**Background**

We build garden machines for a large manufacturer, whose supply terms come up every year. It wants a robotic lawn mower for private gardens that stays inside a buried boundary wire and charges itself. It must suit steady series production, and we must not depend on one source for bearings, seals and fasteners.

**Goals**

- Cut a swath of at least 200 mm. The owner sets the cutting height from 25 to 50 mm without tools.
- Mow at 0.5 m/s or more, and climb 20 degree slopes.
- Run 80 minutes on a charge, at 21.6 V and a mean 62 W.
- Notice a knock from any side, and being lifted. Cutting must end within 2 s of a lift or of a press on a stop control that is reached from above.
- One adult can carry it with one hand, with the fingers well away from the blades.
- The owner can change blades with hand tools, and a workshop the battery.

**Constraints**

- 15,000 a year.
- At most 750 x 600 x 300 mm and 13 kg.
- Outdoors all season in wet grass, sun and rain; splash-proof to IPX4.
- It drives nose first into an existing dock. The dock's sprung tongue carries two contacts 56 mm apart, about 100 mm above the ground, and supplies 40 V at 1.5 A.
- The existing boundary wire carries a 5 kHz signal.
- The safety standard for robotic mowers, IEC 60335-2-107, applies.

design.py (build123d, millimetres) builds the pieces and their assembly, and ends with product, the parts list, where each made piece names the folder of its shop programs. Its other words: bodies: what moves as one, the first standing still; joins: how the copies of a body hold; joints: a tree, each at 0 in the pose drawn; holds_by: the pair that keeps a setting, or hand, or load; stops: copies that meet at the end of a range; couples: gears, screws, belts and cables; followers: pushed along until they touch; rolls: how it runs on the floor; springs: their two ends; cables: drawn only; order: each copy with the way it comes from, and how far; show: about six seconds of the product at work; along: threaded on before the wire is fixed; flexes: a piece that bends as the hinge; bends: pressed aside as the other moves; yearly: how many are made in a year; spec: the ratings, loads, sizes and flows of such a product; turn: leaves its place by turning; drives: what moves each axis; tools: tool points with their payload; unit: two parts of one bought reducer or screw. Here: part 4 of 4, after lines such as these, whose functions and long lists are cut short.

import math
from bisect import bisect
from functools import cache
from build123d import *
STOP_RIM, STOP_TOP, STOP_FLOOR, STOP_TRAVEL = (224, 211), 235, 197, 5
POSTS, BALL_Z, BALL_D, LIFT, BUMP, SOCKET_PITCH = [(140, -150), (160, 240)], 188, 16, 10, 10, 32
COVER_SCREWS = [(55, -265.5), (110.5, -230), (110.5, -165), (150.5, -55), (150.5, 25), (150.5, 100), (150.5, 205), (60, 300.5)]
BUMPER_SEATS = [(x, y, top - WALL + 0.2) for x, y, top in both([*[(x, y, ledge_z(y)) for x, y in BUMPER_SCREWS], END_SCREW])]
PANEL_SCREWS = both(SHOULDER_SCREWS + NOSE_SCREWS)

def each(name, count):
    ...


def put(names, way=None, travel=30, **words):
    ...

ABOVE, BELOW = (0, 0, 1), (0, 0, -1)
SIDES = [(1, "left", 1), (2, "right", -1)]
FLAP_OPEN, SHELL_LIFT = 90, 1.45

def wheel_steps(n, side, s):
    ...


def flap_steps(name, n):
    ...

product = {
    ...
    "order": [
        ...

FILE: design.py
        {"group": "cover", "steps": [put("Cover-1"), put(["Window-1", "Keypad-1", "Vent-1", "Main switch gasket-1", "Lead socket O-ring-1"], ABOVE), put(["Main switch-1", "Lead socket-1"], ABOVE), put("Lead socket nut-1", BELOW),
                                     {"group": "display", "steps": [put("Display board-1"), put("Display-1", ABOVE)]},
                                     put("@display", BELOW, 80), put(each("Display board screw", 4), BELOW, 70), put("Radio module-1", BELOW, 70), put(each("Radio screw", 2), BELOW, 70)]},
        put("Seal cord-1", ABOVE, 100), put("@cover", ABOVE, 100), put(each("Cover screw", 2 * len(COVER_SCREWS)), ABOVE),
        put("Dial O-ring-1", ABOVE), put("Height dial-1", ABOVE), put("Dial screw-1", ABOVE),
        {"group": "battery", "steps": [put("Battery-1"), put(["Battery plug-1", "Battery pad-1"], ABOVE)]}, put("@battery", BELOW, 70), put("Battery strap-1", BELOW), put(each("Strap screw", 2), BELOW), put("Bay gasket-1", BELOW), put("Battery cover-1", BELOW), put(each("Bay screw", 6), BELOW),
        *[step for side in SIDES for step in wheel_steps(*side)],
        put("Disc hub-1", BELOW), put("Hub washer-1", BELOW), put("Hub screw-1", BELOW), put("Bellows-1", BELOW, 80), put("Bellows clamp-1", in_place="tied"), put("Blade guard-1", BELOW, 50), put(each("Guard screw", 4), BELOW),
        {"group": "disc", "steps": [put("Blade disc-1"), put(each("Blade insert", 3), BELOW), put(each("Blade", 3), BELOW), put(each("Blade screw", 3), BELOW)]}, put("@disc", BELOW), put(each("Disc screw", 3), BELOW),
        # shell
        {"group": "shell", "steps": [
            put("Skirt-1"), put(each("Shell magnet", 4), BELOW), put(each("Ball socket", 4), BELOW, 160), put(each("Socket screw", 8), BELOW, 160), put("Bump pad-1", (0, 1, 0)),
            *[put([f"Switch case-{n}", f"Switch plunger-{n}"], BELOW, 160) for n in (1, 2, 3)], put(each("Switch nut", 3), ABOVE, 50),
            put("Bumper-1", BELOW, 100), put(each("Bumper screw", len(BUMPER_SEATS)), BELOW, 100), put("Keeper magnet-1", ABOVE, 60),
            *[put([f"Damper case-{n}", f"Damper shaft-{n}"], ABOVE, 50) for n in (1, 2)], put(each("Damper screw", 4), BELOW, 60),
            put(each("Stop spring", 2), ABOVE, 60), {"group": "button", "steps": [put("Stop button-1"), put("Keeper magnet-2", ABOVE)]}, put("@button", ABOVE, 80), put(each("Stop washer", 3), BELOW), put(each("Stop screw", 3), BELOW),
            *flap_steps("Hatch", 1), *flap_steps("Lid", 2),
            put(["Left shoulder-1", "Right shoulder-1", "Nose panel-1"], ABOVE, 130), put(each("Panel screw", len(PANEL_SCREWS)), BELOW, 200), put(["Left strip-1", "Right strip-1"], ABOVE, 100)]},
        put("Lead plug-1", ABOVE), put("@shell", ABOVE, 220),
    ],
    # The disc turns clockwise seen from above: its drag tightens the hub's screw, and its fan ribs trail.
    "show": [
        {"move": {"spindle": -2160, "roll": 600}, "seconds": 1.6, "steady": True},
        {"move": {"bump": BUMP, "spindle": -2400}, "seconds": 0.2},
        {"move": {"bump": 0, "spindle": -4320, "roll": 250, "left swivel": 180, "right swivel": -180}, "seconds": 1.4},
        {"move": {"stop": STOP_TRAVEL, "spindle": -4500}, "seconds": 0.4},
        {"move": {"stop": 0, "lid": FLAP_OPEN}, "seconds": 0.8},
        {"move": {"hatch": FLAP_OPEN}, "seconds": 0.6},
        {"move": {"dial": 36}, "seconds": 0.5},
        {"move": {"hatch": 0}, "seconds": 0.5},
        {"move": {"lid": 0}, "seconds": 0.5},
    ],
    # The rating is IPX4, which leaves the first digit open
    "spec": {"size": [655, 535, 270], "grams": 11800, "volts": 21.6, "watts": 62, "ip": 44, "run_hours": 1.33},
}
